We lease robot cells to press shops, foundries and car-body plants, for handling and spot welding. Units change site often, get knocked, and are serviced by our own fitters.

We need a floor-standing six-axis industrial arm for heavy payloads, 300 a year.

1. It carries 165 kg at the tool flange, with the load's centre up to 250 mm ahead of the flange.
2. It reaches 2,750 mm from its first, vertical axis to the centre of the wrist.
3. It can face any direction. The roll axis and the flange axis each turn at least 300° both ways.
4. The first three axes reach 90°/s, the wrist axes 130°/s.
5. It repeats a position within 0.3 mm.
6. Tools fit an ISO 9409-1-125-6-M10 flange.
7. It bolts to our floor plates: eight M24 anchors on a 632 mm circle, at 30, 50, 130, 150, 214, 236, 304 and 326°, and two 16 mm pins at 40 and 140° on the same circle (anticlockwise from above, front at 270°).
8. It weighs at most 1,350 kg, for our lifting gear.
9. It runs from our cabinets: six 400 V servo drives, 24 V for brakes through safety relays, and two size 24 B connectors, one for power and one for signals.
10. The arm holds its load when power fails. A fitter can free one axis at a time without the cabinet.
11. The first three axes have mechanical end stops. If the first axis runs away at full load, reach and speed, only replaceable parts may be lost.
12. It works among weld spatter, grinding dust and coolant splashes.
13. Fitters can change any motor on site without taking the arm apart, and then set that axis to zero again with simple gauges.
14. Hirers can fix their own hoses to the outside of both arms.

# The design

**What the load asks of each joint**

1. The payload weighs 165 × 9.81 = 1,619 N. These moments size the drives:
   - Bend axis: 1,619 N × (0.24 + 0.25) m = 0.79 kN m, and 0.83 with the hand's own weight.
   - Elbow: 1,619 N × 1.69 m = 2.7 kN m, plus about 1.1 for some 125 kg of forearm and wrist at 0.9 m. That makes 3.8.
   - Shoulder: 1,619 N × 2.89 m = 4.7 kN m. With the arm's own weight I estimate 10.1.

**A chain with the harness in its middle**

2. The links are 350 mm from axis 1 to the shoulder, 1,200 to the elbow, 240 up, 1,181 to the wrist and 240 to the flange. The lower arm stops at 85° forward, so stretched out they make 350 + 1,195 + 1,205 = 2,750 mm to the wrist centre. With 1,175 to the wrist they would fall 5 mm short.
3. Motor 3 sits at the elbow. A parallel link could keep it at the shoulder, but adds a bar and joints that get knocked. Motor and reducer weigh 65 kg, which costs 65 × 9.81 × 1.2 = 0.77 kN m at the shoulder. I accept that.
4. The lower arm stands on one side of the turret. Motor 2 then lies coaxial with its reducer on the other side, and comes off on four screws.
5. The harness rises through axis 1 in a guard tube of 80 mm bore, where it only twists. An outside loop would have to follow a full turn near the floor. Motor 1 therefore stands 160.5 mm aside and drives an 87-tooth centre gear through a 20-tooth pinion.

**Holding up 10 kN m at the shoulder**

6. Unaided, motor 2 would need 10,100 / 171 = 59 N m, against 35 rated. A larger motor would also need a larger reducer than this 4.9 kN m one. A gas cylinder can lose its charge between hires. I choose three nested coil springs, together about 90 N/mm.
7. With the arm fully forward they pull 38 kN at a lever of 157 mm, or 6.0 kN m. About 4.1 are left for the drive. The outer spring then sees 8 × 20.5 kN × 263 / (π × 27³) = 700 MPa, or 800 with curvature. The springs are shot-peened, but their fatigue life is still to be worked out.
8. The pull lies 268 mm to one side of axis 1. The yoke therefore stands on solid iron, and the upright's neck is solid behind a shallow recess. The crank pin sees 38 kN × 31 mm on 60 mm diameter, or 56 MPa.

**Drives**

9. All six reducers are two-stage cycloidal units with their own main bearings, so the joints need no further bearings, except one that supports the hand opposite reducer 5. Torques allow 80 % efficiency and stop at the reducer's limit.

| Axis | Total ratio | Rated / peak, kN m | Static need, kN m |
|---|---|---|---|
| 1 | 161 | 4.5 / 11.3 | none |
| 2 | 171 | 4.8 / 12.0 | 4.1 forward, 5.2 right back |
| 3 | 161 | 4.0 / 10.0 | 3.8 |
| 4 | 108 | 0.98 / 2.45 | 0.83 |
| 5 | 108 | 0.98 / 2.45 | 0.83 |
| 6 | 72 | 0.49 / 1.22 | load up to 0.30 m off axis |

**A wrist without cables**

10. The wrist motors stand behind the elbow. In the hand, two of them would add 24 kg at 1.2 m and bring cables through the roll axis. Instead, three coaxial shafts run through the forearm: 60 and 40 mm tubes and a 20 mm bar. The price is coupling: motor 5 must follow roll, and motor 6 roll and bend.
11. A side plate ties reducer 5 to the hand with four M10 screws and two 10 mm dowels, 78 mm apart. If friction gave nothing, each dowel would carry 2,450 / 0.078 = 31 kN. On 9 mm of plate that is 350 MPa, near the yield of C45, so the joint's friction must be worked out.
12. Shims set the mitre gears. The hand's cross shaft is built in a cartridge that draws out whole.

**Stops that can be spent**

13. A fixed stop would block part of axis 1's full circle. The turret's finger therefore pushes a block that slides 48 mm each way on two rods, which lets the turret pass 180° by about 1.5°.
14. At peak torque the block sees 11.3 / 0.3 = 38 kN, or 74 MPa in a pair of crush tubes. In a runaway I expect the pair to fold over 41 mm at about 135 kN. That absorbs 5.5 kJ against an estimated 4.8.
15. Shoulder and elbow end on polyurethane buffers, backed by iron lugs. At the drives' peak torque these take 63 and 53 kN, at 0.19 m; their strength for that has yet to be calculated.

**Iron, steel and how they are made**

16. The main links are sand-cast ductile iron. At 300 a year patterns suit these hollow shapes. Aluminium would flex more than twice as much at the same section, and grey iron cracks under blows. The forearm is 140 mm outside with a 10 mm wall at 520 mm from the elbow, where 2.4 kN m gives 19 MPa.
17. Turret, lower arm and elbow housing have 1.2° of draft and boxed cores. Machining is limited to pads, seats, holes and the pocket for the turret's finger.
18. Spur gears are hobbed from 16MnCr5, case-hardened and ground in the bore. Their flanks stay unground, so each mesh has 0.1 module of backlash to allow for the quench.
19. The three long shafts are sawn from tube and bar, keyed, and ground at their seats. Cross shafts, caps and balancer pins are turned, stops and side plate milled. Panel, board lid and gaskets are cut by laser.
20. Motors, reducers, bearings, mitre gears, seals, buffers, connectors and screws are bought.

**Cables and brakes**

21. A 40 mm harness runs from the base through axis 1, round the upright, up inside the lower arm and over to the wrist motors. Five clips hold it. Service loops let the wired connector panel draw out 250 mm.
22. The brakes' 24 V passes the cabinet's relays before it reaches a board in the base. Each brake has a release button there, live only with a service lead plugged in.

**Order of assembly**

1. Base, sliding stop, reducer 1, centre gear, turret, guard tube, motor 1.
2. Lower arm with reducer 2 and crank pin, then motor 2.
3. Spring pack, closed in a guarded press; barrel and yoke; the rod's eye slides onto the crank pin.
4. Elbow housing with reducer 3, then motor 3.
5. Forearm, shafts and wrist body, built on a bench; then the wrist motors.
6. Reducer 5, hand, cartridge, gear cover, reducer 6, tool flange.
7. Harness from elbow to base, panel, grease, zeroing, brake test.

**Service**

- Pinions slide on keyed shafts, so no press loads a motor's bearings.
- Secure the arm and its tool before taking off any motor but the first, since the brake goes with it. A release button drops the axis just the same. At motor 2, secure it against rising too: the balancer can lift an empty arm. Axes 2 and 3 must get bolt-on locks that hold both ways; their size has to be worked out. For a wrist motor, the tool must first come off.
- Gauge pins of 8 mm zero axes 1 to 3. Two-pin gauges with 6 mm pins zero the wrist.
- Never undo the balancer's cover with its eye on the crank pin: the springs push on it with up to 39 kN.

**Check against the brief**

1. Payload: in forward work the wrist's torque is met. Elbow (3.8 of 4.0 kN m) and shoulder (4.1 of 4.8) rest on estimated weights, which must be settled from the castings; past 4.0 the elbow needs a larger reducer. The tilting capacity of the reducers' bearings is to be confirmed with their supplier. With both arms laid right back the shoulder needs 5.2 kN m against 4.8 rated. The motor can stand there for good, as it holds that with 5,200 / 171 = 30 of its 35 N m. Lifting the load out takes 30 / 0.8 = 38 N m, inside the peak of 88 and only while the arm moves. The reducer's own rating of 4.9 kN m is passed by 6 %, which is to be cleared with its supplier; if he objects, half a turn of axis 1 brings the same places in front.
2. Reach: met, with the lower arm at its limit of 85° forward: 350 + 1,195 + √(240² + 1,181²) = 2,750 mm.
3. Turning: met, ±180° at the turret, ±360° at roll and flange.
4. Speed: met by gearing, at 100 to 105°/s and 150 to 220°/s with motors under 3,000 rpm. Torque at those speeds is to be tested.
5. Repeatability: to be tested. Axis 1's gears alone can add 0.3 / 130.5 / 37 × 2,750 = 0.17 mm when a point is approached from both sides.
6. Flange: met, with six M10 on 125 mm, an 80 mm recess and 10 mm pin holes.
7. Floor plate: met, with eight 25 mm holes and two of 16 mm on 632 mm, at the angles asked.
8. Mass: about 1,200 kg by estimate; to be weighed.
9. Cabinet: met in voltage and in its two size 24 B connectors; pin layout, encoder protocol and the drives' current (up to 14 A rated, 35 A peak) are to be agreed.
10. Power failure: met. Brake 2 holds 72 × 171 = 12.3 kN m, brake 3 11.6 and brake 5 1.7. Single release is to be tested with the finished board, and needs a portable 24 V supply, which isn't in the model yet.
11. Stops: fitted on all three axes. The runaway on axis 1 is to be tested, since the folding force is a handbook estimate. It also counts on the drive being cut: a motor still pushing at its peak adds 38 × 0.041 = 1.6 kJ, more than the tubes have to spare. So a driven runaway is missed. With a tenth more energy and a tenth less folding force, the tubes must fold over 5.3 / (122 − 38) = 0.063 m, which takes longer tubes and rods, and lugs further apart that still leave room for a socket on the anchors at 50 and 130°. Stops 2 and 3 are not sized for a crash at full speed, and need inspection after one. Their buffers and lugs must be sized for it, once its energy is worked out.
12. Dirt: joints have O-rings or lip seals; to be tested. The barrel's open vents need filters, and its two open jack-screw holes need plugs.
13. Motor change and zeroing: zeroing is met. Motor change is met for axis 1 and the wrist, but missed for motors 2 and 3 until the arm has its locks. Motor 4's pinion comes out through gear 5, so axis 5 must first be turned until their teeth line up.
14. Hose fixings: met, M8 threads on pads of both arms.
15. Volume: 300 a year suits the processes chosen; capacity is still to be agreed with the suppliers.

**Arm locks and stronger stops**

Neither of these changes is in the model that follows. The locks and the stops both hold up its release.

design.py (build123d, millimetres) builds the pieces and their assembly, and ends with product, the parts list, where each made piece names the folder of its shop programs. Its other words: bodies: what moves as one, the first standing still; joins: how the copies of a body hold; joints: a tree, each at 0 in the pose drawn; loops: pins that close a linkage; couples: gears, screws, belts and cables; springs: their two ends; cables: drawn only; order: each copy with the way it comes from, and how far; show: about six seconds of the product at work; stands: false if it is held, hung or bolted down; mounted: what a wall, door or bench holds; yearly: how many are made in a year; spec: the ratings, loads, sizes and flows of such a product; turn: leaves its place by turning; drives: what moves each axis; tools: tool points with their payload; tolerances: datums, sizes and fits that matter, by piece. Part 1 of 5:

FILE: design.py
"""Six-axis floor arm, 165 kg payload, 2,750 mm reach. It reaches toward -y; motors 2 and 3 stand on +x."""

import functools
import math
from typing import NamedTuple

from build123d import *


# ---------------------------------------------------------------- kinds of sizes
PITCH = {3: 0.5, 4: 0.7, 5: 0.8, 6: 1, 8: 1.25, 10: 1.5, 12: 1.75, 16: 2}  # ISO 261, coarse
CLEARANCE = {3: 3.4, 4: 4.5, 5: 5.5, 6: 6.6, 8: 9, 10: 11, 12: 13.5, 16: 17.5}  # ISO 273, medium
CAP_HEAD = {3: (5.5, 2.5), 4: (7, 3), 5: (8.5, 4), 6: (10, 5), 8: (13, 6), 10: (16, 8), 12: (18, 10), 16: (24, 14)}  # ISO 4762: head, key
KEYWAY = {5: (5, 3, 2.3), 6: (6, 3.5, 2.8), 8: (7, 4, 3.3), 10: (8, 5, 3.3)}  # DIN 6885 by width: height, depth in shaft, depth in hub
LEAD_IN = 0.8  # chamfer at the mouth of each seat
EDGE_BREAK, CAST_BREAK = 0.5, 1  # chamfer on holes that lie open to the hand; what facing leaves of the bevel that is cast round a machined pad
PRESS = 0.012  # interference of a bearing's seat (k5 on a shaft, M6 in a gear) and of a keyed hub; twice that on the two drive tubes. Hubs go on at 120 C
PINION_PLAY = 0.03  # pinions slide onto the keyed shafts of their motors (F7 on h6), so no press loads a motor's bearings or encoder
DOWEL = {6: 16, 8: 20, 10: 30, 16: 40}  # ISO 8734 m6: length by diameter
DOWEL_OVER, DOWEL_FIT = 0.01, 0.02  # a dowel is so much over size; it is pressed into a hole reamed so much under, and slips into one as much over
ZERO_PIN = (8, 6)  # gauge pins that zero axes 1 to 3, and the two-pin gauges of the wrist
SLIDE, CASE_SLIDE = 0.04, 0.12  # play of pilots, taken off the spigot; of the reducers' large pilots
TOOLING_D, TOOLING_SINK = 9, (16, 7)  # holes that bolt a casting to the machine's table; a drilled sink for the head
DRILL_POINT = 118


class Holes(NamedTuple):
    """Like holes in one face; the plane's z points out of the metal."""
    plane: Plane
    points: list
    d: float
    depth: float
    pitch: float = 0  # tapped if given
    head: tuple = (0, 0)  # counterbore: diameter, depth
    blind: bool = False
    reamed: bool = False
    broken: tuple = (0, 0)  # chamfers: at the mouth, at the far end


class Reducer(NamedTuple):
    """Two-stage cycloidal unit with main bearings and lip seal. Its output face lies on z = 0; depths go down from there."""
    ratio: int
    rated: int  # N m
    kg: float
    out_r: float
    out_depth: float
    spigot_r: float
    bore_r: float
    case_r: float
    flange: tuple  # depths of the case flange's two faces
    pilot_r: float
    length: float
    case_m: int
    case_points: list
    out_m: int
    out_points: list
    case_pin: tuple  # the dowels that clock case and output: diameter, point
    out_pin: tuple

    @property
    def core_r(self):
        """Where the carrier turns in the case."""
        return 0.84 * self.pilot_r


class Motor(NamedTuple):
    """AC servo with brake and absolute encoder. Its flange face lies on z = 0, the shaft points to +z, the sockets to +y."""
    side: float
    flange: float
    body: float
    cap_r: float
    length: float
    socket_at: float
    pilot_r: float
    bolt_r: float
    bolt_m: int
    shaft_r: float
    shaft: float
    key: tuple  # width, length
    rotor_r: float


class Spur(NamedTuple):
    """Spur gear about z with a tooth and the keyway on +x."""
    module: float
    teeth: int
    face: tuple  # from, to
    blank: list  # (r, z)
    bore: float
    key: int = 0
    tight: float = 0  # the bore is ground so much under size, for a pressed seat; negative for one that slides
    slip: float = 0  # but over size for this length at its rear, where a floating bearing slides


class Mitre(NamedTuple):
    """Straight mitre gear: apex at the origin, hub toward +z, a tooth and the keyway on +x."""
    module: float
    teeth: int
    face: float
    hub_r: float
    back: float
    bore: float
    key: int
    tight: float = 0


def polar(r, angle):
    return r * math.cos(math.radians(angle)), r * math.sin(math.radians(angle))


def ring(r, count, start=0.0):
    return [polar(r, start + 360 * k / count) for k in range(count)]


def arcs(r, groups, each, step, start):
    """Holes in groups round a circle; start is the middle of the first group."""
    return [polar(r, start + 360 * g / groups + step * (k - (each - 1) / 2)) for g in range(groups) for k in range(each)]


def face(way, at, about=(0, 0, 0)):
    """The plane that looks along way at that coordinate; on upright faces its y is the piece's z."""
    k, sign = "XYZ".index(way[1]), 1 if way[0] == "+" else -1
    origin, normal = list(about), [0, 0, 0]
    origin[k], normal[k] = at, sign
    return Plane(tuple(origin), ((0, sign, 0), (-sign, 0, 0), (1, 0, 0))[k], tuple(normal))


def clear(plane, points, m, depth, head=(0, 0)):
    return Holes(plane, points, CLEARANCE[m], depth, head=head)


def ports(plane, points, depth):
    """A grease inlet and its drain, M10 x 1, spot-faced."""
    return Holes(plane, points, 10, depth, 1, (16, 1))


def tapped(plane, points, m, depth, pitch=0, blind=True):
    return Holes(plane, points, m, depth, pitch or PITCH[m], blind=blind)


def reamed(plane, points, d, depth, blind=True):
    return Holes(plane, points, d, depth, blind=blind, reamed=True)


def dowel_holes(plane, points, d, pressed, depth=0, blind=True):
    """Each takes half its pin, unless a depth is given."""
    return reamed(plane, points, round(d + DOWEL_FIT * (-1 if pressed else 1), 2), depth or DOWEL[d] / 2 + 1, blind)


def dowel_hole(plane, pin, pressed=False, through=0):
    return dowel_holes(plane, [pin[1]], pin[0], pressed, through, not through)


def broken(holes, both=False, size=EDGE_BREAK):
    """Holes that lie open to the hand, at their mouths or at both ends."""
    return holes._replace(broken=(size, size * both))


def mirrored(pin):
    """A pin as seen from the other side of an upright face."""
    d, (x, y) = pin
    return d, (-x, y)


def zero_hole(plane):
    """One of a pair that lie in one radial plane when a wrist axis stands at zero."""
    return reamed(plane, [(0, 0)], ZERO_PIN[1], 6)


# ---------------------------------------------------------------- axes and pose
SHOULDER_AHEAD, SHOULDER_HEIGHT = 350, 750
ARM_LENGTH, ELBOW_RISE, FOREARM_LENGTH, WRIST_LENGTH = 1200, 240, 1181, 240
LEAN, DIP = 26.5, 14.5  # lower arm behind upright, forearm under level
TURN_RANGE, ROLL_RANGE, BEND_RANGE = 180, 360, 125
FORWARD, BACK = 85, 60  # lower arm, from upright
DOWN, UP = 80, 120  # forearm, from square to the lower arm
OVERRUN = 1.5  # from the end of a range to its buffer

AXIS_2 = (0, -SHOULDER_AHEAD, SHOULDER_HEIGHT)  # in the turret
AXIS_3 = (0, 0, ARM_LENGTH)  # in the lower arm
AXIS_4 = (0, 0, ELBOW_RISE)  # in the elbow housing
SHOULDER = Pos(AXIS_2) * Rot(-LEAN, 0, 0)
ELBOW = SHOULDER * Pos(AXIS_3) * Rot(LEAN + DIP, 0, 0)
FORE = ELBOW * Pos(AXIS_4) * Rot(90, 0, 0)  # z runs along the forearm, y is up
WRIST = FORE * Pos(0, 0, FOREARM_LENGTH)

# ---------------------------------------------------------------- bought drives
SPIGOT, CORD, GROOVE = 5, 3, (4, 2.3)  # length of output spigots; O-ring cord; its groove's width and depth
MAIN_MOTOR = Motor(176, 20, 245, 50, 283, 170, 57.15, 100, 12, 17.5, 79, (10, 56), 55)  # 180 frame: 114.3 pilot, 200 circle
WRIST_MOTOR = Motor(130, 12, 172, 42, 208, 125, 55, 72.5, 8, 11, 55, (6, 36), 38)  # 130 frame: 110 pilot, 145 circle
MOTOR_PILOT, MOTOR_SEAL_R, SHAFT_SHOULDER = 4, 60.5, 3
SOCKET_BOX, ENCODER_BOX = (64, 62, 24), (30, 26, 12)  # width, length, height
SOCKET_FLANGE, FLUTE = (40, 5), (3, 16)  # the power socket's square flange: side, thickness; two flutes along each flat of a motor: radius, distance from its corner notch
PLUG_THREAD, PLUG_GRIP, PLUG_LENGTH = 23, 10, 34  # M23 x 1 servo plugs
TURRET_BOLT_ANGLES = [-45] + [45 + 18 * k for k in range(11)]  # none under the upright and the motor
REDUCER_1 = Reducer(37, 4900, 91, 199, 42, 150, 60.05, 230, (8, 74), 190, 122, 12, ring(215, 16), 16, [polar(181, a) for a in TURRET_BOLT_ANGLES], (10, polar(215, 11.25)), (10, polar(181, 180)))
REDUCER_2 = Reducer(171, 4900, 56, 132, 42, MAIN_MOTOR.pilot_r, 29, 165, (27, 105), 134, 130, 12, ring(150, 24, 7.5), 16, ring(115, 12), (10, polar(150, 180)), (10, polar(115, 15)))
REDUCER_3 = Reducer(161, 4000, 40, 118, 36, 50, 29, 166, (27, 60), 136, 110, 10, ring(152, 24, 7.5), 12, arcs(96, 3, 6, 15, 90), (10, polar(152, 90)), (10, polar(96, 270)))
REDUCER_4 = Reducer(31, 980, 14, 92, 60, 40, 22, 122, (60, 84), 92, 104, 8, arcs(111, 4, 5, 9, 45), 8, arcs(76, 4, 5, 13, 45), (8, polar(111, 76)), (8, polar(76, 90)))
REDUCER_5 = Reducer(31, 980, 13, 72, 22, 25, 16, 99, (13, 37), 81, 72, 6, ring(91.5, 20), 10, arcs(46, 3, 4, 24, 270), (6, polar(91.5, 9)), (8, polar(46, 90)))
REDUCER_6 = Reducer(31, 490, 7, 58, 22, 25, 12, 79, (14, 36), 61, 64, 6, ring(71, 12, 15), 8, arcs(50, 6, 2, 24, 30), (6, polar(71, 90)), (8, polar(50, 0)))
REDUCERS = {1: REDUCER_1, 2: REDUCER_2, 3: REDUCER_3, 4: REDUCER_4, 5: REDUCER_5, 6: REDUCER_6}
ZERO_POINTS = {1: polar(216, 78.75), 2: polar(150, 120), 3: polar(128, 120)}  # gauge holes in the cases; at zero a pin drops into them through the next link
OUTLETS = {1: (101.25, 62), 2: (270, 50), 3: (270, 46)}  # old grease leaves through the case, across the gearing from the nipple: angle, depth
REDUCER_LID, LID_PILOT, LID_SEAL_R, REDUCER_LID_SCREWS = (188, 13), 2, 167, ring(179, 8, 22.5)  # the floor of axis 1's grease room: radius, thickness
NOTCH = (48, 26, 30)  # screw pockets round reducer 1: width, depth, height
INPUT_R, INPUT_GAP, INPUT_WEB = 28, 8, 15  # input gears of reducers 2 and 3: radius, distance from the motor's flange, web under the screw
OUTPUT_1 = face("+Z", 312)
OUTPUT_2 = face("+X", -45)
OUTPUT_3 = face("-X", -235)
OUTPUT_4 = face("+Z", 1006)
OUTPUT_5 = face("-X", -133)
OUTPUT_6 = face("+Z", 218)

# ---------------------------------------------------------------- base
BASE_TOP, BASE_SOLE, BASE_FLOOR, BASE_FLANGE = OUTPUT_1.origin.Z - REDUCER_1.flange[1], 5, 20, 26
BASE_WALL = [(0, BASE_SOLE), (357, BASE_SOLE), (356.4, BASE_FLANGE, 7), (262, BASE_FLANGE, 8), (258, 186, 14), (237, 234), (0, 234)]
BASE_INSIDE = [(0, BASE_FLOOR), (248, BASE_FLOOR), (244, 180, 12), (232, 202, 8), (0, 202)]
BASE_SEAT_R = 235
RIB_WIDTH, RIB_WALL, RIB_ANGLES = 136, 14, (0, 180, 270)
RIB_SIDE = [(0, BASE_SOLE), (343, BASE_SOLE), (312, 186, 60), (236, 233), (0, 233)]
RIB_INSIDE = [(0, BASE_FLOOR), (325, BASE_FLOOR), (299, 177, 46), (240, 200), (0, 200)]
FOOT_R, FOOT_ARC, FOOT_ANGLES = (282, 350), 40, (45, 135, 225, 315)
BOX_WIDTH, BOX_BACK, BOX_ROOF, BOX_WALL = 330, 380, 209, 12  # connector box
BOX_SIDE = [(150, BASE_SOLE), (BOX_BACK, BASE_SOLE), (BOX_BACK, 270), (345, 270, 8), (338, BOX_ROOF, 8), (150, BOX_ROOF)]
BOX_WINDOW, BOX_WINDOW_Z, BOX_ROOM = (250, 156), 115, (176, 14, 108, 24)  # room: height, corner, middle, depth behind the panel
PANEL = face("+Y", BOX_BACK, (0, 0, BOX_WINDOW_Z))
PANEL_SCREWS = [(x, y) for x in (-140, 0, 140) for y in (-95, 95)]
FOAM, PANEL_WASHER = 2.5, (6.4, 12, 1.6)  # on the box's machined face, a foam gasket is squeezed down to the ISO 7089 washers that lie in its holes
SLIDER, SLIDER_FOOT, SLIDER_AT, SLIDER_TRAVEL = (30, 82, 76), 21, (294, 233), 48  # trailing stop of axis 1: size; depth under its rods; y and z between the rods
SLIDER_AXIS, SLIDER_RODS, SLIDER_ROD, SLIDER_RING = face("+X", 0, (0, *SLIDER_AT)), [(-22, 0), (22, 0)], (25, 312), (35, 6)  # diameter, length
CRUSH_TUBE, CRUSH_COLLAR = (35, 2.5, 62), 4
SLIDER_LUG_X = SLIDER_TRAVEL + SLIDER[0] / 2 + SLIDER_RING[1] + CRUSH_TUBE[2]
SLIDER_LUG = (SLIDER_LUG_X, 158, 251)  # from x, to x, top
SLIDER_LUG_PLAN = [(158, 160, 4), (158, 360), (100, 360), (100, 348), (SLIDER_LUG_X, 337, 4), (SLIDER_LUG_X, 248, 20), (70, 210)]  # a wall that spreads into the base's barrel and the box's back
HOSE_D, CLIP_BAND, CLIP_REACH, CLIP_M, STUD_BOSS_R = 40, (3, 16), 32, 8, 11  # band: thickness, width; bosses of clips and earth screws
ROD_LOCK = (6, 5)  # set screw on each rod: thread, length
BASE_CLIP_FACE, BASE_EARTH_FACE, FLOOR_POST = face("+Y", -23, (-105, 0, 48)), face("+Y", 320, (110, 0, 52)), (24, 24, 12)  # posts that face the window: width, depth, height over the screw
DRAFT, LINK_DRAFT = 1.5, 1.2  # the second on the tall walls of turret, lower arm and elbow housing
SPOT_FACE = (50, 2)  # under the washers of the anchors
BASE_HOLES = {
    "reducer": tapped(face("+Z", BASE_TOP), REDUCER_1.case_points, 12, 26),
    "floor": broken(Holes(face("+Z", BASE_FLANGE), arcs(316, 4, 2, 22, 45)[4:] + [polar(316, a) for a in (30, 50, 130, 150)], 25, BASE_FLANGE, head=SPOT_FACE), True),  # M24 anchors, ISO 273 fine
    "tooling": broken(Holes(face("+Z", BASE_FLANGE), [polar(316, a) for a in (19, 161, 200, 250, 290, 340)], TOOLING_D, BASE_FLANGE - BASE_SOLE), True),
    "panel": tapped(PANEL, PANEL_SCREWS, 6, 15),
    "clip": tapped(BASE_CLIP_FACE, [(0, 0)], CLIP_M, 12),
    "earth": tapped(BASE_EARTH_FACE, [(0, 0)], 6, 12),
    "dowel": dowel_hole(face("+Z", BASE_TOP), REDUCER_1.case_pin, pressed=True),
    "locating": broken(reamed(face("+Z", BASE_FLANGE), [polar(316, a) for a in (40, 140)], 16, BASE_FLANGE, False), True),  # for the pins of the floor plate
    **{f"stop rod {way}": broken(Holes(face(way, x, (0, *SLIDER_AT)), SLIDER_RODS, SLIDER_ROD[0], SLIDER_LUG[1] - SLIDER_LUG[0], reamed=True), size=1.5) for way, x in (("+X", SLIDER_LUG[1]), ("-X", -SLIDER_LUG[1]))},
    "drain": Holes(face("+X", SLIDER_LUG[1], (0, SLIDER_AT[0], BOX_ROOF + 5)), [(0, 0)], TOOLING_D, SLIDER_LUG[1] - SLIDER_LUG[0]),  # of the stop's trough
    "stop rod lock": broken(tapped(face("+Z", SLIDER_LUG[2]), [(sum(SLIDER_LUG[:2]) / 2, SLIDER_AT[0] + y) for y, _ in SLIDER_RODS], 6, 10, blind=False)),
}

# ---------------------------------------------------------------- turret
TURRET_R, TURRET_WALL, DISH_WALL, TURRET_SOLE, TURRET_FLOOR, TURRET_TOP = 311, 16, 19, 318, 336, 540  # the dish's wall is thickest at its foot
TURRET_EDGE = 4
TURRET_PARTING = TURRET_SOLE + TURRET_EDGE
NOSE = (62, 486, 520)  # half width, reach, radius of its hollow sides, all at the sole
TURRET_SIDE = [(-300, TURRET_SOLE, 150), (320, TURRET_SOLE), (320, 385), (70, 385, 200), (-310, 522, 150), (-480, 522), (-480, 512)]
FEED_COVE = 30  # along the bulkhead's foot, inside the nose: it feeds the corners with the wall from the upright's leg
NOSE_INSIDE = [(-288, TURRET_FLOOR, 40), (-222, TURRET_FLOOR, FEED_COVE), (-222, 472, 8), (-314, 505, 60), (-446, 505, 8)]
NOSE_WINDOW, NOSE_WINDOW_Z, BULKHEAD = (72, 104), 432, -207
BULKHEAD_WINDOW, BULKHEAD_WINDOW_AT = (50, 64), (148, 402)  # one on each side, for the prints of the nose's core
TURRET_PAD_R, TURRET_RING = 202, 354
GEAR_ROOM = [(0, 300), (REDUCER_1.spigot_r, 300), (REDUCER_1.spigot_r, 398, 8), (0, 398)]
GEAR_DOME = [(0, TURRET_SOLE), (205, TURRET_SOLE), (204, TURRET_RING, 4), (164, TURRET_RING, 3), (162, 411, 16), (0, 411)]
DOME_TOP, DOME_PAD_R = 416, 67
PEDESTAL, PEDESTAL_TOP, PINION_ROOM = 190, 470, (72, 338, 446)  # pinion room: radius, floor, ceiling
FORK_PAD = (316, 232, 314, 362)  # reach, length, bottom, top
FEED_RIB = ((52, 44), (266, 70), 358)  # low in the dish, it feeds the fork pad from the pedestal: size, place, top
FORK_SCREWS = [(32 * k, 10 if k % 2 else -10) for k in range(-3, 4)]
SKIRT, SKIRT_ARC = (236, 286, 309), (238, 302)  # under the nose: inner and outer radius, bottom
GUSSET, GUSSET_THICK, GUSSET_ANGLES = [(236, 309), (270, 309), (296, 320), (236, 320)], 12, (218, 322)
SHELF, SHELF_Z, SHELF_PAD = [(-345, 160, 8), (-200, 160), (40, 296), (-150, 402, 80), (-345, 402, 8)], (357, 382), 387  # its inner edge runs out into the dish
CORBEL, CORBEL_SIDE = [(-302, 60), (-200, 60), (40, 296), (-150, 402, 80), (-302, 402)], [(0, TURRET_SOLE), (320, TURRET_SOLE, 60), (396, 350), (396, 360), (0, 360)]  # solid under the shelf
BUTTRESS_R, BUTTRESS_ARC = (150, 302), (108, 162)  # solid iron that takes the balancer's pull from the shelf to the bolts of reducer 1
UPRIGHT_X, UPRIGHT_R, UPRIGHT_POCKET_R, UPRIGHT_WEB, UPRIGHT_NECK, UPRIGHT_BLEND = (-40, 52), 180, 157, 36, 80, 8
UPRIGHT_SIDE = [(-480, 512), (-314, 512), (-214, 476), (-214, 326), (-90, 326), (-90, 404), (-140, 416, 40), (-190, 680), (-350, 750), (-524, 708), (-480, 570, 150)]  # its rear leg stands on the dome
UPRIGHT_RECESS = [(-452, 545, 14), (-300, 545, 80), (-186, 505, 14), (-206, 622, 14), (-350, 566, 100), (-456, 592, 14)]  # shallow: the neck is solid behind it, and carries the balancer's twist
UPRIGHT_PAD_R, MOTOR_2_X, MOTOR_PAD = 136, 0, 5
HOSE_PAD, HOSE_PAD_FACE = (80, 44), face("-Y", -497, (6, 0, 556))  # at the upright's foot, behind the hose
TURRET_CLIP, TURRET_CLIP_POST = Plane((123, -299, 558), (*polar(1, 26), 0), (0, 0, 1)), 48
STOP_R, STOP_ARC, STOP_X, STOP_TIP = 189, 36, (-101, -51), 211  # shoulder stop on the case of reducer 2
BUFFER_D, BUFFER_H, BUFFER_M, BUFFER_STUD = 40, 20, 10, 16
BUFFER_2_ANGLES = (FORWARD + OVERRUN + STOP_ARC / 2, -BACK - OVERRUN - STOP_ARC / 2)  # forward from upright
BUFFER_2_X, CASE_ROOM = -71, (169, -57)  # the lugs keep off the case of reducer 2 and its screws: radius, as far as x
BUFFER_2_LUG = ([(130, -34), (170, -34), (190, -10, 20), (211, -4), (211, 46, 10), (118, 112), (90, 90)], [(-93, 0), (-42, 0, 9), (-38, -34), (-4, -34), (-4, 112), (-38, 112), (-50, 54, 20), (-93, 46, 10)])  # with its haunch: (radius, depth behind the seat), (x, depth)
ZERO_PLATE, ZERO_SCREWS = (24, 36, 2), [(0, -9), (0, 9)]
ZERO_FACE = face("-Y", -SHOULDER_AHEAD - UPRIGHT_R - 1, (-22, 0, SHOULDER_HEIGHT))
FINGER_LUG_R, FINGER_LUG_Z, FINGER_LUG = 304, 294, (140, 2)  # the skirt swells to a lug: radius; bottom; width there, slope of its flanks
FINGER_HEAD, FINGER_STEM, FINGER_THICK = (88, 26), (50, 55), 40  # width, height; width, reach under the screws
FINGER_FACE, FINGER_SCREWS = face("-Y", -276, (0, 0, 308)), [(x, 0) for x in (-30, -10, 10, 30)]
FINGER_POCKET, FINGER_RELIEF = (FINGER_HEAD[0] + 0.1, FINGER_FACE.origin.Z + FINGER_HEAD[1] / 2 + 0.1), 8  # its cheeks and roof take the blow off the screws: width, roof; holes that clear its corners
TUBE_R, TUBE_BORE, TUBE_FLANGE, TUBE_LENGTH, TUBE_SCREWS = 45, 40, (65, 8), 240, ring(56, 4, 45)  # cable guard tube
TUBE_NOSE, TUBE_GROOVE_AT = (2.5, 7), -9  # lead-in for the lip seal; middle of the O-ring

# ---------------------------------------------------------------- axis 1 gears
BACKLASH, MITRE_BACKLASH = 0.05, 0.03  # taken off the teeth of each gear: in modules on the spur gears, which leaves room for their quench; in mm on the lapped mitres
CENTRE_GEAR_Z, CENTRE_GEAR_SCREWS = 362, ring(66, 6)
TUBE_SEAL, TUBE_SEAL_AT, CENTRE_GEAR_WEB = (90, 110, 12), 9, 22  # lip seal in the gear's bore
CENTRE_GEAR = Spur(3, 87, (0, 28), [(55, 0), (133.5, 0), (133.5, 28), (114, 28), (114, CENTRE_GEAR_WEB), (55, CENTRE_GEAR_WEB)], TUBE_SEAL[1])
PINION_1 = Spur(3, 20, (70, 102), [(17.5, 0), (26, 0), (26, 70), (33, 70), (33, 102), (17.5, 102)], 35, 10, -PINION_PLAY)
MAIN_CAP_R, WRIST_CAP_R, CAP_THICK = 24, 15, 10  # caps that draw the pinions against the shoulders of their shafts
MOTOR_1_AT = (CENTRE_GEAR.module * (CENTRE_GEAR.teeth + PINION_1.teeth) / 2, 0, 0)
SUN_COLLAR, SUN_4_COLLAR = (66, -60, -45), (41, -85, -70)  # bearings of the inputs of reducers 1 and 4 in their carriers: radius, from, to
SUN_1 = [(48, -112), (60, -112), (60, SUN_COLLAR[1]), SUN_COLLAR[:2], SUN_COLLAR[::2], (60, SUN_COLLAR[2]), (60, 38), (76, 38), (76, 50), (55 - SLIDE / 2, 50), (55 - SLIDE / 2, 58), (48, 58)]  # hollow input of reducer 1

# ---------------------------------------------------------------- balancer
CRANK = (162, -7)  # the pin on the lower arm
TRUNNION = (-268, 350, 637)
BARREL_R, BARREL_MOUTH, COVER_THICK, COVER_SPIGOT_R = 173, 350, 20, 149
BARREL_OUTSIDE = [(0, -140), (BARREL_R - 2, -140, 32), (BARREL_R - 2, 312), (BARREL_R, 318)]
BARREL_INSIDE = [(0, -128), (161, -128, 22), (161, 296), (COVER_SPIGOT_R + 2, 312), (COVER_SPIGOT_R, 312), (COVER_SPIGOT_R, 380), (0, 380)]
TRUNNION_BOSS, TRUNNION_BEARING, TRUNNION_RING = (40, 152, 187), (25, 42, 20), (35.5, 16)  # radius, from x, to x; spherical plain bearing GE25; its ball, and its outer ring's width
TRUNNION_SEAT_R, TRUNNION_SEAT = TRUNNION_BEARING[1] / 2 - PRESS, (TRUNNION_BEARING[2] + TRUNNION_RING[1]) / 2
TRUNNION_ROOM, TRUNNION_PLAY = (18, 21), 0.4  # behind the outer ring: radius, depth in the boss; the pins' ends locate the barrel sideways on its floor
LIFT_LUG, LIFT_LUG_AT, LIFT_LUG_THICK, LIFT_HOLE = [(-42, 165), (42, 165), (12, 214, 14), (-12, 214, 14)], 80, 20, (20, 192)
COVER_SCREWS = ring(160, 8)
BUSH_D, BUSH_LENGTH, ROD_D, ROD_THREAD = 60, 100, 50, (36, 3)
BUSH_PRESS, ROD_PLAY = 0.03, 0.1  # pressing closes the bush, and chrome thickens the rod: 0.07 of play is left
COVER_NOSE, WIPER, BUSH_AT = 54, 7, -58  # the eye comes to rest on the nose before the spring seat meets the barrel's floor
BARREL_COVER = [(BUSH_D / 2, BUSH_AT), (40, BUSH_AT), (40, -45), (56, -45), (56, -SPIGOT), (COVER_SPIGOT_R - SLIDE, -SPIGOT), (COVER_SPIGOT_R - SLIDE, 0), (BARREL_R - 1, 0),
                (BARREL_R - 1, COVER_THICK), (40, COVER_THICK), (40, COVER_NOSE), (BUSH_D / 2, COVER_NOSE), (BUSH_D / 2, COVER_NOSE - WIPER), (26, COVER_NOSE - WIPER),
                (26, BUSH_AT + BUSH_LENGTH), (BUSH_D / 2, BUSH_AT + BUSH_LENGTH)]
SPRING_WIRE = "51CrV4, 1500 MPa"  # EN 10089, hardened and tempered
SPRINGS = [(27, 290, 6, 690), (20, 216, 8.5, 705), (15, 150, 11.5, 635)]  # wire, outside, active coils, free length; hot-coiled, preset and shot-peened, ends closed and ground, the middle one left-handed
SEAT_STEPS, SEAT_HUB, SEAT_BACK, SEAT_THREAD = [(147, 0), (115, 8), (86, 16), (58, 26)], (36, 120), -16, 64  # radius, height
ROD_ENDS, RELIEF = (54, 44), (31.5, 6)  # threaded ends; diameter and width of their reliefs
EYE_R, EYE_WIDTH, EYE_TAIL, EYE_BEARING = 58, 56, (138, 32), (50, 90, 28)  # tail: length, half height; sealed spherical roller bearing
ROD_LENGTH = 390  # between its shoulders
EYE_SCREWS, EYE_COVER, EYE_SEAL = ring(51.5, 6, 30), (57, 9), (60, 80, 8)
PIN_SHANK, PIN_PRESS, PIN_WASHER = (EYE_SEAL[0], 49), 0.07, (30, 6)  # diameter, depth in the arm, where it is shrunk in cold; radius, thickness
YOKE_ARM, YOKE_BAR, YOKE_CORNER = (189, 223), (-208, SHELF_PAD - TRUNNION[2]), (100, 128)  # inside, outside
YOKE_SIDE = [(-76, YOKE_BAR[1]), (36, YOKE_BAR[1]), (36, 36, 30), (-38, 36, 30), (-76, -200)]
YOKE_FOOT, YOKE_SCREWS = (150, 108, -20), [(x, y) for x in (-54, 10, 46) for y in (-54, 14)]  # width, length, middle
YOKE_GRIP = 26  # of the shelf under the screws' heads
YOKE_DOWELS = [(x, YOKE_FOOT[2]) for x in (-54, 46)]
YOKE_PAD = [(side * (YOKE_FOOT[0] / 2 - abs(y) / 30), y) for side in (1, -1) for y in (YOKE_FOOT[2] - YOKE_FOOT[1] / 2, 0, YOKE_FOOT[2] + YOKE_FOOT[1] / 2)[::side]]  # drafted from y = 0
TRUNNION_CAP, TRUNNION_SCREWS = (31, 9), ring(22, 4, 45)

# ---------------------------------------------------------------- lower arm
HUB_R, WAIST, HEAD_R, ARM_WALL, ARM_EDGE, ARM_PARTING = 169, 109, 156, 13, 14, -258  # the first three where the mould parts
ARM_OUTER = [(-372, -200), (-374, 200), (-379, 600), (-378, 900), (-364, 1180), (-326, 1390)]  # (x, z) of the flat sides
ARM_INNER = [(-165, -200), (-165, 0), (-168, 180), (-187, 390), (-215, 600), (-235, 820), (-240, 1050), (-240, 1390)]
HUB_FACE, HUB_SEAT, HUB_BACK, HUB_CUP = OUTPUT_2.origin.X - REDUCER_2.flange[1], 28, -231, (128, -194)  # cup: radius, floor
ARM_CUTAWAY = [(220, 310), (64, 300), (-30, 232, 90), (-62, 80, 100), (-112, -20), (-220, -20), (-220, -220), (220, -220)]
CUTAWAY_ARCH = [(-420, -220), (HUB_BACK, -220), (HUB_BACK, 296, 90), (-420, 296)]  # from behind: the rear wall sweeps into the hub
SCOOP = [(0, 100), (179, 100), (179, 398, 60), (60, 500), (0, 500)]  # the rear wall is dished round the barrel: (r, z) along the balancer
SCOOP_INSIDE = [(0, 100), (203, 100), (203, 395, 200), (130, 540), (0, 540)]  # there it is thicker, down to the hub
SCOOP_BACK = BACK + OVERRUN + 4  # the arm's lean with its buffer crushed flat
BOSS_R, BOSS_X, BOSS_CAP, BOSS_BLEND = 58, (-375, -226), (40, 4), (-152, 125)
HOOD_ARCH = [(-356, -90), (-262, -90), (-262, -20, 44), (-356, -20, 44)]
HOOD_ROOM = [(-200, -42, 30), (-120, -42, 20), (-120, 100, 6), (-136, 100, 6), (-160, 44, 60), (-206, 18, 30)]
LOBE_R, LOBE_BACK, LOBE_PAD = 54, -153, (42, -237)
ARM_HOLLOW = (940, 1030)  # from there the inner wall thickens under the elbow's buffers; its end
POCKET_R, POCKET_FLOOR, POCKET_TAIL, HEAD_PAD_R = 139, -264, (74, 132), 121  # tail: radius, distance under axis 3
ARM_SLOTS, ARM_SLOT = (305, 830), (52, 140)
CLIPS_AT, ARM_EARTH_AT, CLIP_FACE = (335, 870), 298, face("+X", -356)
ARM_PADS, ARM_PAD_X = [(0, 905, 130), (0, 335, 80)], (-381, -368)  # y, z, length of the raised clamp pads; both lie level, to rest the arm on
SIDE_PAD, SIDE_PAD_X = (36, (-82, 148), (-94, 88)), (-378, -368)  # beside the hose's way in: width, ends
BUFFER_3_R, BUFFER_3_X, BUFFER_3_ANGLES = 190, -196, (158, -155)  # forward from the arm's middle line
BUFFER_3_LUG, BUFFER_3_TOP, LUG_SADDLE, LUG_BLEND = (170, 224, 38), -174, -198, 10  # inner and outer radius, thickness

# ---------------------------------------------------------------- elbow housing
DRUM_R, DRUM_POCKET_R, DRUM_FACE, DRUM_FLOOR, MOTOR_3_X, POCKET_ROOF = 182, 166, OUTPUT_3.origin.X + REDUCER_3.flange[1], -122, -92, 98
DRUM_BACK = DRUM_FACE + 4
NECK_BLEND, NECK_STEP, NECK_ANGLES = 14, 11, (60, 45, 30, 15, 0, -15)  # into the head; between the rows; forward from up
NECK = [  # radii of the neck that flows out of the drum, row by row from its face
    (182, 182, 182, 182, 182, 182), (182, 182, 183, 183, 183, 183), (182, 183, 185, 186, 187, 185), (182, 185, 189, 193, 196, 192),
    (183, 188, 197, 210, 220, 208), (184, 191, 210, 236, 248, 228), (184, 193, 222, 250, 258, 236), (184, 194, 226, 252, 260, 236),
]
NECK_FRONT = [(-200, -200), (-60, -200), (-16, -60, 300), (48, 85, 200), (112, 180), (112, 300), (-200, 300)]
NECK_ROOM, NECK_ROOM_Y = [(-138, 150, 4), (-40, 134), (-40, 240), (-105, 240), (-115, 176), (-138, 162, 4)], (-62, 42)
MOTOR_ROOM = [(-200, 190), (-88, 190, 10), (-88, 78, 10), (200, 78), (200, 300), (-200, 300)]  # behind the head
HEAD_REAR = [141, 145, 160, 179, 157, 142, 135, 131, 131, 138, 152, 143, 140]  # radius at each 15 degrees from the top
HEAD_SECTIONS = [(-65, 1), (-5, 0.82), (60, 0.42), (122, 0)]  # place along the forearm, share of the rear outline
HEAD_WALL, GEAR_ROOM_4 = 14, (-46, 92)
ROOT_R, ROOT_FACE, ROOT_BORE_R, ROOT_SEAL_R, MOTOR_FACE = 125, 130, 95, 100.5, -70
HEAD_FRONT_R = ROOT_R - 3
HEAD_PAD, HEAD_PAD_AT, HEAD_PAD_TOP = (132, 30), 58, 140
ELBOW_LUG, ELBOW_LUG_R = (-214, -150, 170, 24), (208, 200)  # from x, to x, inner radius, degrees of arc
ELBOW_LUG_AT = (90 + BUFFER_3_ANGLES[0] - DOWN - OVERRUN - ELBOW_LUG[3] / 2, 90 + BUFFER_3_ANGLES[1] + UP + OVERRUN + ELBOW_LUG[3] / 2)
ELBOW_RIM = (-196, -168, 171, 180)  # joins the lugs: from x, to x, inner and outer radius
POST_FOOT, POST = Plane((-122, 24, 374), (-6, 46, -51), (-5, 6, 6)), (13, 120, 12)  # carries the hose's last clip: across flats, length, stud
ROOT_SCREWS, ROOT_TOOLING = ring(113, 16, 11.25), ring(112, 4)
ROOT_PIN = (10, polar(113, 112.5))
GREASE_BOSS, GREASE_PORTS = (13, 143), [(25, -40), (25, 40)]  # radius, height; the side pad lies level with them, to rest the casting on

# ---------------------------------------------------------------- wrist drive behind the forearm
SMALL_BEARING, SHAFT_5_BEARING, SHAFT_4_BEARING = (17, 35, 10), (35, 55, 10), (55, 80, 13)  # 6003, 6907, 6911
PINION_BEARING, CHEEK_BEARING, CROSS_BEARING = (35, 80, 21), (60, 78, 10), (17, 40, 12)  # 6307, 6812, 6203
WRIST_SEAL, SHAFT_5_SEAL, SEAL_BACK_R, SEAL_LAND = (60, 75, 8), (40, 52, 7), 33, 0.08  # lip seals of shaft 4 and the cheek, and of shaft 5; the shoulder behind the first; taken off a tube to grind a lip's track
SHIM, MITRE_SHIM, PINION_SHIM, WHEEL_SHIM = 1, (17, 24), (35, 45), (25, 35)  # DIN 988, picked in steps of 0.05 to set each mitre pair
BORE_CLIP, SHAFT_CLIP = (42.5, 1.85, 1.75, 3.9, 5.8, 2.5, 7), (16.2, 1.1, 1, 2.3, 3.8, 1.7, 3.3)  # DIN 472 40 and DIN 471 17: groove, its width; thickness, back, lug, plier hole, gap
NOSE_CLIP = (83.5, 2.65, 2.5, 7, 8.5, 3, 14)  # DIN 472 80, which holds the bearing of shaft 4 in the forearm's nose
PINION_HUB_R, PINION_FACE, PINION_LOCK = 18, 18, (4, 4)  # set screws of pinion 6 and gear 6, which have no room for a cap: thread, length
WRIST_PINIONS = {axis: Spur(2, 21, (n - PINION_FACE, n), [(11, 0), (PINION_HUB_R, 0), (PINION_HUB_R, n - PINION_FACE), (23, n - PINION_FACE), (23, n), (11, n)], 22, 6, -PINION_PLAY)
                 for axis, n in ((4, 86), (5, 66), (6, 44))}
WRIST_GEARS = {  # z as along the forearm
    4: Spur(2, 73, (8, 22), [(60, 8), (75, 8), (75, 22), (64, 22), (64, 32), (39, 32), (39, 60), (32, 60), (32, 64), (27.5, 64), (27.5, 24), (60, 24)], 55, 6, PRESS, 12),
    5: Spur(2, 73, (-12, 2), [(17.5, -16), (28, -16), (28, -12), (75, -12), (75, 2), (28, 2), (28, 20), (23, 20), (23, 24), (17.5, 24)], 35, 6, PRESS, 12),
    6: Spur(2, 49, (-34, -20), [(8.5, -42), (PINION_HUB_R, -42), (PINION_HUB_R, -34), (51, -34), (51, -20), (13.5, -20), (13.5, -16), (8.5, -16)], 17, 5),
}
MOTOR_SPREAD = 19 * 360 / WRIST_GEARS[4].teeth  # a whole number of teeth, so that pinion 4 slides through gear 5
MOTOR_ANGLES = {4: 90 + MOTOR_SPREAD / 2, 5: 90 - MOTOR_SPREAD / 2, 6: 270}
MOTOR_POINTS = {k: polar(g.module * (g.teeth + WRIST_PINIONS[k].teeth) / 2, MOTOR_ANGLES[k]) for k, g in WRIST_GEARS.items()}
SMALL_MITRE = Mitre(2.5, 20, 11, 13, 38, 17, 5)
MITRE_PINION = Mitre(2.5, 28, 12, 23, 72, 35, 6, PRESS)
MITRE_WHEEL = Mitre(2.5, 28, 12, 23, 58, 25, 8)
INPUT_ENDS = {5: (MITRE_WHEEL, 26, (8, 22)), 6: (SMALL_MITRE, 19, (5, 16))}  # inputs of reducers 5 and 6: gear, length in it, key
MITRE_NOSE, PINION_NOSE = 19, SMALL_MITRE.back + SHIM + SMALL_BEARING[2]  # from the apex to the ends of the small shafts, and of shaft 5
SHAFTS = {  # outside, bore, ground seat; from, to; lengths of the two seats; key width and length, places of the keys
    4: (60, 44, 55, 36, 901, (41, 44), (6, 25), (51, 881)),
    5: (40, 24, 35, -4, FOREARM_LENGTH - PINION_NOSE, (38, 45), (6, 20), (10, FOREARM_LENGTH - 61)),
    6: (20, 0, 17, -43, FOREARM_LENGTH - MITRE_NOSE, (37, 30), (5, 16), (-33, FOREARM_LENGTH - 29.5)),
}
FLOAT, SLIP = 2, 0.03  # shafts 5 and 6 are located at the wrist alone: their rear bearings slide in the gears with so much room ahead, and so much play. Shaft 4 is located at its rear, and has the same room in its reducer
SHAFT_LEAD_IN, SEAL_TRACKS = 0.4, {4: (77, 92), 5: (998, 1018)}
SHAFT_BUSH, SHAFT_BUSH_DEPTH = (20, 25, 20), 85  # ISO 2795, in the front of shaft 5: with the 6003 it holds the overhung mitre gear of shaft 6 square; depth of its seat
SHAFT_BUSH_AT, TRACK_PLAY, TRACK_RUN_OUT = SHAFTS[5][4] - SHAFT_BUSH_DEPTH, 0.06, 5  # shaft 6 is ground so much under the bush's bore, and so far past its ends
TRACKS = {**{axis: (SHAFTS[axis][0] - SEAL_LAND, *ends) for axis, ends in SEAL_TRACKS.items()},  # ground on each shaft: diameter, from, to
          6: (SHAFT_BUSH[0] - TRACK_PLAY, SHAFT_BUSH_AT - TRACK_RUN_OUT, SHAFT_BUSH_AT + SHAFT_BUSH[2] + TRACK_RUN_OUT)}

# ---------------------------------------------------------------- forearm
FOREARM_END, ROOT_FLANGE, FOREARM_WALL = OUTPUT_4.origin.Z - REDUCER_4.flange[1], 18, 10
FOREARM_TUBE = [(101, 156), (96, 215), (88, 300), (78, 400), (70, 520), (66, 650), (67, 760), (74, 835), (94, 882)]  # (r, z)
FOREARM_RING, FOREARM_NOSE = 900, (52, 56)  # back of the front flange; radius and tip of the bearing nose
SHAFT_4_SEAT_R, SHAFT_4_BEARING_AT = SHAFT_4_BEARING[1] / 2 - PRESS, 64
SHAFT_4_SHOULDER = SHAFT_4_BEARING_AT + SHAFT_4_BEARING[2]
SHAFT_4_SEAL_SEAT = 10  # deep, behind the bearing
FOREARM_PADS, FOREARM_PAD = [(335, 88), (505, 76), (730, 72)], (92, 30)  # place, height; width, length

# ---------------------------------------------------------------- wrist
WRIST_BACK, WRIST_FLANGE = OUTPUT_4.origin.Z - FOREARM_LENGTH, (90, 12)
WRIST_NECK = [(0, -165), (62, -165), (62, -157), (61, -135, 60), (50, -100, 60), (48, -60), (48, 0), (0, 0)]
BARREL_5_FACE, WRIST_ROOM_R, WRIST_ROOM_END = OUTPUT_5.origin.X + REDUCER_5.flange[1], 41, 34
WRIST_HUB = [(0, BARREL_5_FACE + 2), (REDUCER_5.case_r, BARREL_5_FACE + 2), (REDUCER_5.case_r, -50, 22), (53, -14, 20), (53, 54, 6), (SEAL_BACK_R - 1, 56), (0, 56)]  # (r, x)
NECK_PAD, NECK_PAD_FACE = (24, 18), face("+Y", 67, (0, 0, -146))
CROSS_BEARINGS, CROSS_SHOULDER_D = (SMALL_MITRE.back + SHIM, 62), 35  # x of the two bearings on each cross shaft
CHEEK_X, CHEEK_R, CHEEK_FLOOR, CHEEK_POCKET_R = (58, 101), 71, 80, 61
CHEEK_SEAT_R, CHEEK_BEARING_AT, CHEEK_SEAL_AT = CHEEK_BEARING[1] / 2 - PRESS, CHEEK_FLOOR - CHEEK_BEARING[2], 61  # the seal lies outside the bearing
SIDE_GEAR = Spur(2.5, 45, (82, 96), [(8.5, 74), (12.5, 74), (12.5, 82), (58.75, 82), (58.75, 96), (8.5, 96)], 17, 5)  # z as along axis 5
CROSS_AT = SIDE_GEAR.module * SIDE_GEAR.teeth
CROSS_SHAFT_END, CROSS_COLLAR_D, CROSS_KEYS = 99, 22, (29.5, 86)
CARTRIDGE_D, CARTRIDGE_FLANGE, CARTRIDGE_SHIM, CARTRIDGE_BOLT_R = 56, (84, 72), 2, 34.5  # its bore passes the mitre gear; flange: diameter, x of its underside
CARTRIDGE_SEAT, CARTRIDGE_SCREWS = face("+X", CARTRIDGE_FLANGE[1] - CARTRIDGE_SHIM, (0, 0, CROSS_AT)), ring(CARTRIDGE_BOLT_R, 4, 45)
NOSE_R, NOSE_FACE, NOSE_DOME_R, NOSE_CONE, NOSE_WALL = 77, OUTPUT_6.origin.Z - REDUCER_6.flange[1], 38, 142, 8
BRIDGE = (104, 112, 162)  # height, from z, to z
SIDE_PLATE_R, SIDE_PLATE_THICK, KIDNEY = 74, 18, (20, 10)  # screw pockets: width, depth
BRIDGE_SCREWS = [(y, 146) for y in (-39, -13, 13, 39)]
BRIDGE_DOWELS, BRIDGE_DOWEL_OUT = [(y, 124) for y in (-39, 39)], 9  # two round dowels, which take the torque of axis 5 as a couple; so far they stand into the plate
BRIDGE_DOWEL_ZONE = 0.03  # position of their holes
PLATE_RECESS, PLATE_RECESS_AT = (60, 30, 1), 114  # height, length, depth
GEAR_COVER_THICK, GASKET, SQUEEZED = 10, 1, 0.8  # gaskets as cut and as screwed down
GEAR_COVER_SCREWS = [(y, CROSS_AT / 2) for y in (-58, 58)] + [(u, z + v) for z, a in ((0, 270), (CROSS_AT, 90)) for u, v in (polar(66, a - 42), polar(66, a + 42))]
MARK = (28, 9, 10)  # zero marks: width, length, height
FLANGE_R, FLANGE_RECESS = 80, (40, 8)  # ISO 9409-1-125-6-M10, with its recess of 80 H7
FLANGE_THICK = WRIST_LENGTH - OUTPUT_6.origin.Z

# ---------------------------------------------------------------- connector panel and board
PANEL_SIZE, PANEL_THICK = (304, 214), 6
LID_SIZE, LID_THICK, LID_WINDOW, LID_SCREWS = (120, 160), 2, (84, 136), [(x, y) for x in (-51, 51) for y in (-45, 45)]  # comes off to change the cell or release a brake
TERMINAL = (12, 6.4, 1, (5.6, 6.2), (6.7, 13, 13.5))  # earth terminal: ring, hole, thickness; barrel: diameter, length; sleeve: diameter, start, length
EARTH_WASHER = (6.4, 11, 0.7)  # DIN 6798 A
HOUSING_DEPTH = 16  # of a connector's insert, behind its flange
HOUSING, HOUSING_CUT, HOUSING_SCREWS = (44, 140, 29), (36, 112), [(x, y) for x in (-16, 16) for y in (-65, 65)]  # heavy connector, size 24 B
HOUSING_AT = (-95, -40)
BOARD_SIZE, BOARD_AT, BOARD_THICK, STANDOFF = (110, 140), 58, 1.6, 40

BOARD_CORNER, BOARD_HOLE, BOARD_SCREWS = 3, 3.2, [(x, y) for x in (-50, 50) for y in (-65, 65)]
BRAKE_SOCKETS, COMMAND_SOCKET, SUPPLY_SOCKET, SOCKET_HEIGHT = [(36, 38 - 16 * k) for k in range(6)], (-45, -3), (-12, -59), 7
CELL_AT, CELL_PEG_D, CELL_PEGS = (14, 56), 2.64, [(-2.75, -6), (-49.23, 6)]  # AA holder, Keystone 2460


def tangent(axis_at, angle, r, x, lean=0):
    """The face that a buffer stands on, BUFFER_H past the radial plane at angle (forward from up); it leans with its lug's draft."""
    out, ahead = Vector(0, *polar(1, 90 + angle)), Vector(0, *polar(math.copysign(1, angle), 180 + angle))
    return Plane(Vector(x, *axis_at[1:]) + out * r + ahead * BUFFER_H, out, Vector(math.tan(math.radians(lean)), 0, 0) - ahead)


BUFFER_2_FACES = [tangent(AXIS_2, a, STOP_R, BUFFER_2_X) for a in BUFFER_2_ANGLES]
BUFFER_3_FACES = [tangent(AXIS_3, a, BUFFER_3_R, BUFFER_3_X, LINK_DRAFT) for a in BUFFER_3_ANGLES]
BUTTRESS_BOLTS = [p for p, angle in zip(REDUCER_1.out_points, TURRET_BOLT_ANGLES) if BUTTRESS_ARC[0] < angle < BUTTRESS_ARC[1]]
STOP_SCREWS, STOP_PIN = [(STOP_X[0] + 14, y) for y in (-38.5, 38.5)], (16, (STOP_X[0] + 14, 0))  # between the screws of the case; the dowel takes the blow

# ---------------------------------------------------------------- holes
TURRET_HOLES = {
    "reducer 1": clear(face("+Z", TURRET_RING), [p for p in REDUCER_1.out_points if p not in BUTTRESS_BOLTS], 16, TURRET_RING - OUTPUT_1.origin.Z, (28, 2)),
    "buttress": broken(clear(face("+Z", SHELF_Z[1]), BUTTRESS_BOLTS, 16, SHELF_Z[1] - OUTPUT_1.origin.Z, (28, SHELF_Z[1] - TURRET_RING + 2))),
    "motor 1": tapped(face("+Z", PEDESTAL_TOP, MOTOR_1_AT), ring(MAIN_MOTOR.bolt_r, 4, 45), 12, 24),
    "tube": tapped(face("+Z", DOME_TOP), TUBE_SCREWS, 6, 10),
    "yoke": clear(face("-Z", TURRET_SOLE, TRUNNION), [(x, -y) for x, y in YOKE_SCREWS], 16, SHELF_PAD - TURRET_SOLE, (26, SHELF_PAD - TURRET_SOLE - YOKE_GRIP)),
    "relief": Holes(face("-Z", FINGER_LUG_Z), [(side * FINGER_POCKET[0] / 2, -FINGER_FACE.origin.Y) for side in (-1, 1)], FINGER_RELIEF, FINGER_POCKET[1] - FINGER_LUG_Z + 1, blind=True),
    "drains": broken(Holes(face("+Z", TURRET_FLOOR), [polar(262, a) for a in (-25, 30, 90, 205)], TOOLING_D, TURRET_FLOOR - TURRET_SOLE), True),
    "reducer 2": broken(clear(face("+X", MOTOR_2_X, AXIS_2), REDUCER_2.out_points, 16, MOTOR_2_X - OUTPUT_2.origin.X, (26, 17))),
    "motor 2": tapped(face("+X", MOTOR_2_X, AXIS_2), ring(MAIN_MOTOR.bolt_r, 4, 45), 12, 24),
    "tooling": broken(Holes(face("+X", MOTOR_2_X - MOTOR_PAD, AXIS_2), ring(148, 6, 30), TOOLING_D, 36)),
    "finger": tapped(FINGER_FACE, FINGER_SCREWS, 12, 24),
    "grease": ports(face("+Z", GEAR_DOME[-1][1]), [polar(110, a) for a in (135, 225)], GEAR_DOME[-1][1] - GEAR_ROOM[-1][1]),
    "zero plate": tapped(ZERO_FACE, ZERO_SCREWS, 6, 12),
    "clip": tapped(TURRET_CLIP, [(0, 0)], CLIP_M, 12),
    "dowel 1": dowel_hole(face("-Z", OUTPUT_1.origin.Z), REDUCER_1.out_pin, pressed=True),
    "dowel 2": dowel_hole(face("-X", OUTPUT_2.origin.X, AXIS_2), mirrored(REDUCER_2.out_pin), pressed=True),
    "yoke dowels": dowel_holes(face("+Z", SHELF_PAD, TRUNNION), YOKE_DOWELS, 10, False, SHELF_PAD - TURRET_SOLE, blind=False),
    "zero 1": reamed(face("+Z", TURRET_FLOOR), [ZERO_POINTS[1]], ZERO_PIN[0], TURRET_FLOOR - TURRET_SOLE, False),
    "zero 2": reamed(face("+X", MOTOR_2_X - MOTOR_PAD, AXIS_2), [ZERO_POINTS[2]], ZERO_PIN[0], 36, False),
    **{f"buffer {k}": tapped(plane, [(0, 0)], BUFFER_M, BUFFER_STUD + 4) for k, plane in enumerate(BUFFER_2_FACES)},
    **{f"fork {way}": broken(tapped(face(way, x, (0, 0, 338)), FORK_SCREWS, 10, 13), size=1) for way, x in (("+X", FORK_PAD[0]), ("-X", -FORK_PAD[0]))},
}
ARM_HOLES = {
    "reducer 2": tapped(face("+X", HUB_FACE), REDUCER_2.case_points, 12, 26),
    "reducer 3": clear(face("-X", POCKET_FLOOR, AXIS_3), REDUCER_3.out_points, 12, OUTPUT_3.origin.X - POCKET_FLOOR, (21, 2)),
    "pin": tapped(face("-X", LOBE_PAD[1] + PIN_SHANK[1], (0, *CRANK)), [(0, 0)], 12, 23),
    "dowel 2": dowel_hole(face("+X", HUB_FACE), REDUCER_2.case_pin, pressed=True),
    "dowel 3": dowel_hole(face("+X", OUTPUT_3.origin.X, AXIS_3), REDUCER_3.out_pin, pressed=True),
    "zero": reamed(face("+X", ARM_INNER[-1][0], AXIS_3), [(-ZERO_POINTS[3][0], ZERO_POINTS[3][1])], ZERO_PIN[0], 25, False),
    "pads": broken(tapped(face("-X", ARM_PAD_X[0]), [(side * (length / 2 - 22) - y, z) for y, z, length in ARM_PADS for side in (-1, 1)], 8, 8)),
    "boss": broken(tapped(face("-X", BOSS_X[0] - BOSS_CAP[1], (0, -CRANK[0], CRANK[1])), ring(28, 6), 6, 8)),
    "grease": ports(face("-X", HUB_CUP[1]), [polar(70, a) for a in (90, 270)], HUB_FACE - HUB_SEAT - HUB_CUP[1]),
    "clips": tapped(CLIP_FACE, [(0, z) for z in CLIPS_AT], CLIP_M, 12),
    "earth": tapped(CLIP_FACE, [(0, ARM_EARTH_AT)], 6, 10),
    "hub tooling": Holes(face("+X", HUB_FACE), [polar(150, a) for a in (240, 270, 300)], TOOLING_D, HUB_FACE - HUB_BACK, head=TOOLING_SINK, broken=(0, EDGE_BREAK)),
    "head tooling": Holes(face("+X", -240, AXIS_3), [polar(129, a) for a in (30, 90, 150)], TOOLING_D, 25),
    **{f"buffer {k}": tapped(plane, [(0, 0)], BUFFER_M, BUFFER_STUD + 4) for k, plane in enumerate(BUFFER_3_FACES)},
}
ELBOW_HOLES = {
    "reducer 3": tapped(face("-X", DRUM_FACE), REDUCER_3.case_points, 10, 20),
    "motor 3": tapped(face("+X", MOTOR_3_X), ring(MAIN_MOTOR.bolt_r, 4, 45), 12, 18),
    "forearm": tapped(face("-Y", -ROOT_FACE, AXIS_4), ROOT_SCREWS, 10, 20),
    "wrist motors": tapped(face("+Y", -MOTOR_FACE, AXIS_4), [(-x + u, y + v) for x, y in MOTOR_POINTS.values() for u, v in ring(WRIST_MOTOR.bolt_r, 4, 45)], 8, 15),
    "grease 3": ports(face("+X", MOTOR_3_X - MOTOR_PAD), [polar(112, a) for a in (180, 270)], MOTOR_3_X - MOTOR_PAD - DRUM_FLOOR),
    "grease 4": ports(face("+X", GREASE_BOSS[1], AXIS_4), GREASE_PORTS, 42),
    "tooling": Holes(face("-X", DRUM_FACE), [polar(152, a) for a in (0, 180, 225, 270, 315)], TOOLING_D, 89, head=TOOLING_SINK),
    "pad": broken(tapped(face("+Z", ELBOW_RISE + HEAD_PAD_TOP), [(x, -HEAD_PAD_AT) for x in (-50, 50)], 8, 10)),
    "side pad": broken(tapped(face("+X", GREASE_BOSS[1], AXIS_4), [(-HEAD_PAD_AT, z) for z in (-50, 50)], 8, 10)),
    "post": tapped(POST_FOOT, [(0, 0)], CLIP_M, POST[2] + 2),
    "dowel 3": dowel_hole(face("-X", DRUM_FACE), REDUCER_3.case_pin, pressed=True),
    "root dowel": dowel_hole(face("-Y", -ROOT_FACE, AXIS_4), ROOT_PIN, pressed=True),
}
FOREARM_HOLES = {
    "root": clear(face("+Z", ROOT_FACE + ROOT_FLANGE), ROOT_SCREWS, 10, ROOT_FLANGE),
    "reducer 4": tapped(face("+Z", FOREARM_END), REDUCER_4.case_points, 8, 13),
    "root dowel": dowel_hole(face("-Z", ROOT_FACE), (ROOT_PIN[0], (ROOT_PIN[1][0], -ROOT_PIN[1][1])), through=ROOT_FLANGE + 5),
    "dowel 4": dowel_hole(face("+Z", FOREARM_END), REDUCER_4.case_pin),
    "zero": zero_hole(face("-Y", -REDUCER_4.case_r - MARK[2], (0, 0, FOREARM_END - 3 - MARK[1]))),
    "root tooling": Holes(face("-Z", ROOT_FACE), ROOT_TOOLING, TOOLING_D, ROOT_FLANGE, head=TOOLING_SINK, broken=(0, EDGE_BREAK)),
    "ring tooling": Holes(face("+Z", FOREARM_END), ROOT_TOOLING, TOOLING_D, FOREARM_END - FOREARM_RING, head=TOOLING_SINK),
    **{f"pad {k}": broken(tapped(face("+Y", top, (0, 0, z)), [(-36, 0), (36, 0)], 8, 8)) for k, (z, top) in enumerate(FOREARM_PADS)},
}
WRIST_BODY_HOLES = {
    "reducer 4": clear(face("+Z", WRIST_BACK + WRIST_FLANGE[1]), REDUCER_4.out_points, 8, WRIST_FLANGE[1]),
    "reducer 5": tapped(face("-X", BARREL_5_FACE), REDUCER_5.case_points, 6, 13),
    "dowel 4": dowel_hole(face("-Z", WRIST_BACK), (REDUCER_4.out_pin[0], (0, -REDUCER_4.out_pin[1][1])), pressed=True, through=WRIST_FLANGE[1]),
    "dowel 5": dowel_hole(face("-X", BARREL_5_FACE), REDUCER_5.case_pin, pressed=True),
    "zero 4": zero_hole(face("-Y", -WRIST_FLANGE[0], (0, 0, WRIST_BACK + WRIST_FLANGE[1] / 2))),
    "zero 5": zero_hole(face("-Y", -REDUCER_5.case_r - MARK[2], (BARREL_5_FACE + 4 + MARK[1], 0, 0))),
}
WRIST_PORTS = {way: tapped(face(way, side * WRIST_HUB[3][0], (10, 0, 0)), [(0, 0)], 10, 13, 1, False) for way, side in (("+Y", 1), ("-Y", -1))}  # grease inlet and drain of the mitre gears and reducer 5
BEND_PORTS = {way: tapped(face(way, side * (NOSE_DOME_R + 1), (27, 0, CROSS_AT - 4)), [(0, 0)], 10, 11, 1, False) for way, side in (("+Y", 1), ("-Y", -1))}  # the same for reducer 6
BEND_HOLES = {
    "reducer 6": tapped(face("+Z", NOSE_FACE), REDUCER_6.case_points, 6, 15),
    "dowel 6": dowel_hole(face("+Z", NOSE_FACE), REDUCER_6.case_pin, pressed=True),
    "side plate": tapped(OUTPUT_5, BRIDGE_SCREWS, 10, 22),
    "bridge dowels": dowel_holes(OUTPUT_5, BRIDGE_DOWELS, 10, True, DOWEL[10] - BRIDGE_DOWEL_OUT + 1),
    "cover": tapped(face("+X", CHEEK_X[1]), GEAR_COVER_SCREWS, 4, 12),
    "cartridge": tapped(CARTRIDGE_SEAT, CARTRIDGE_SCREWS, 4, 8),
}
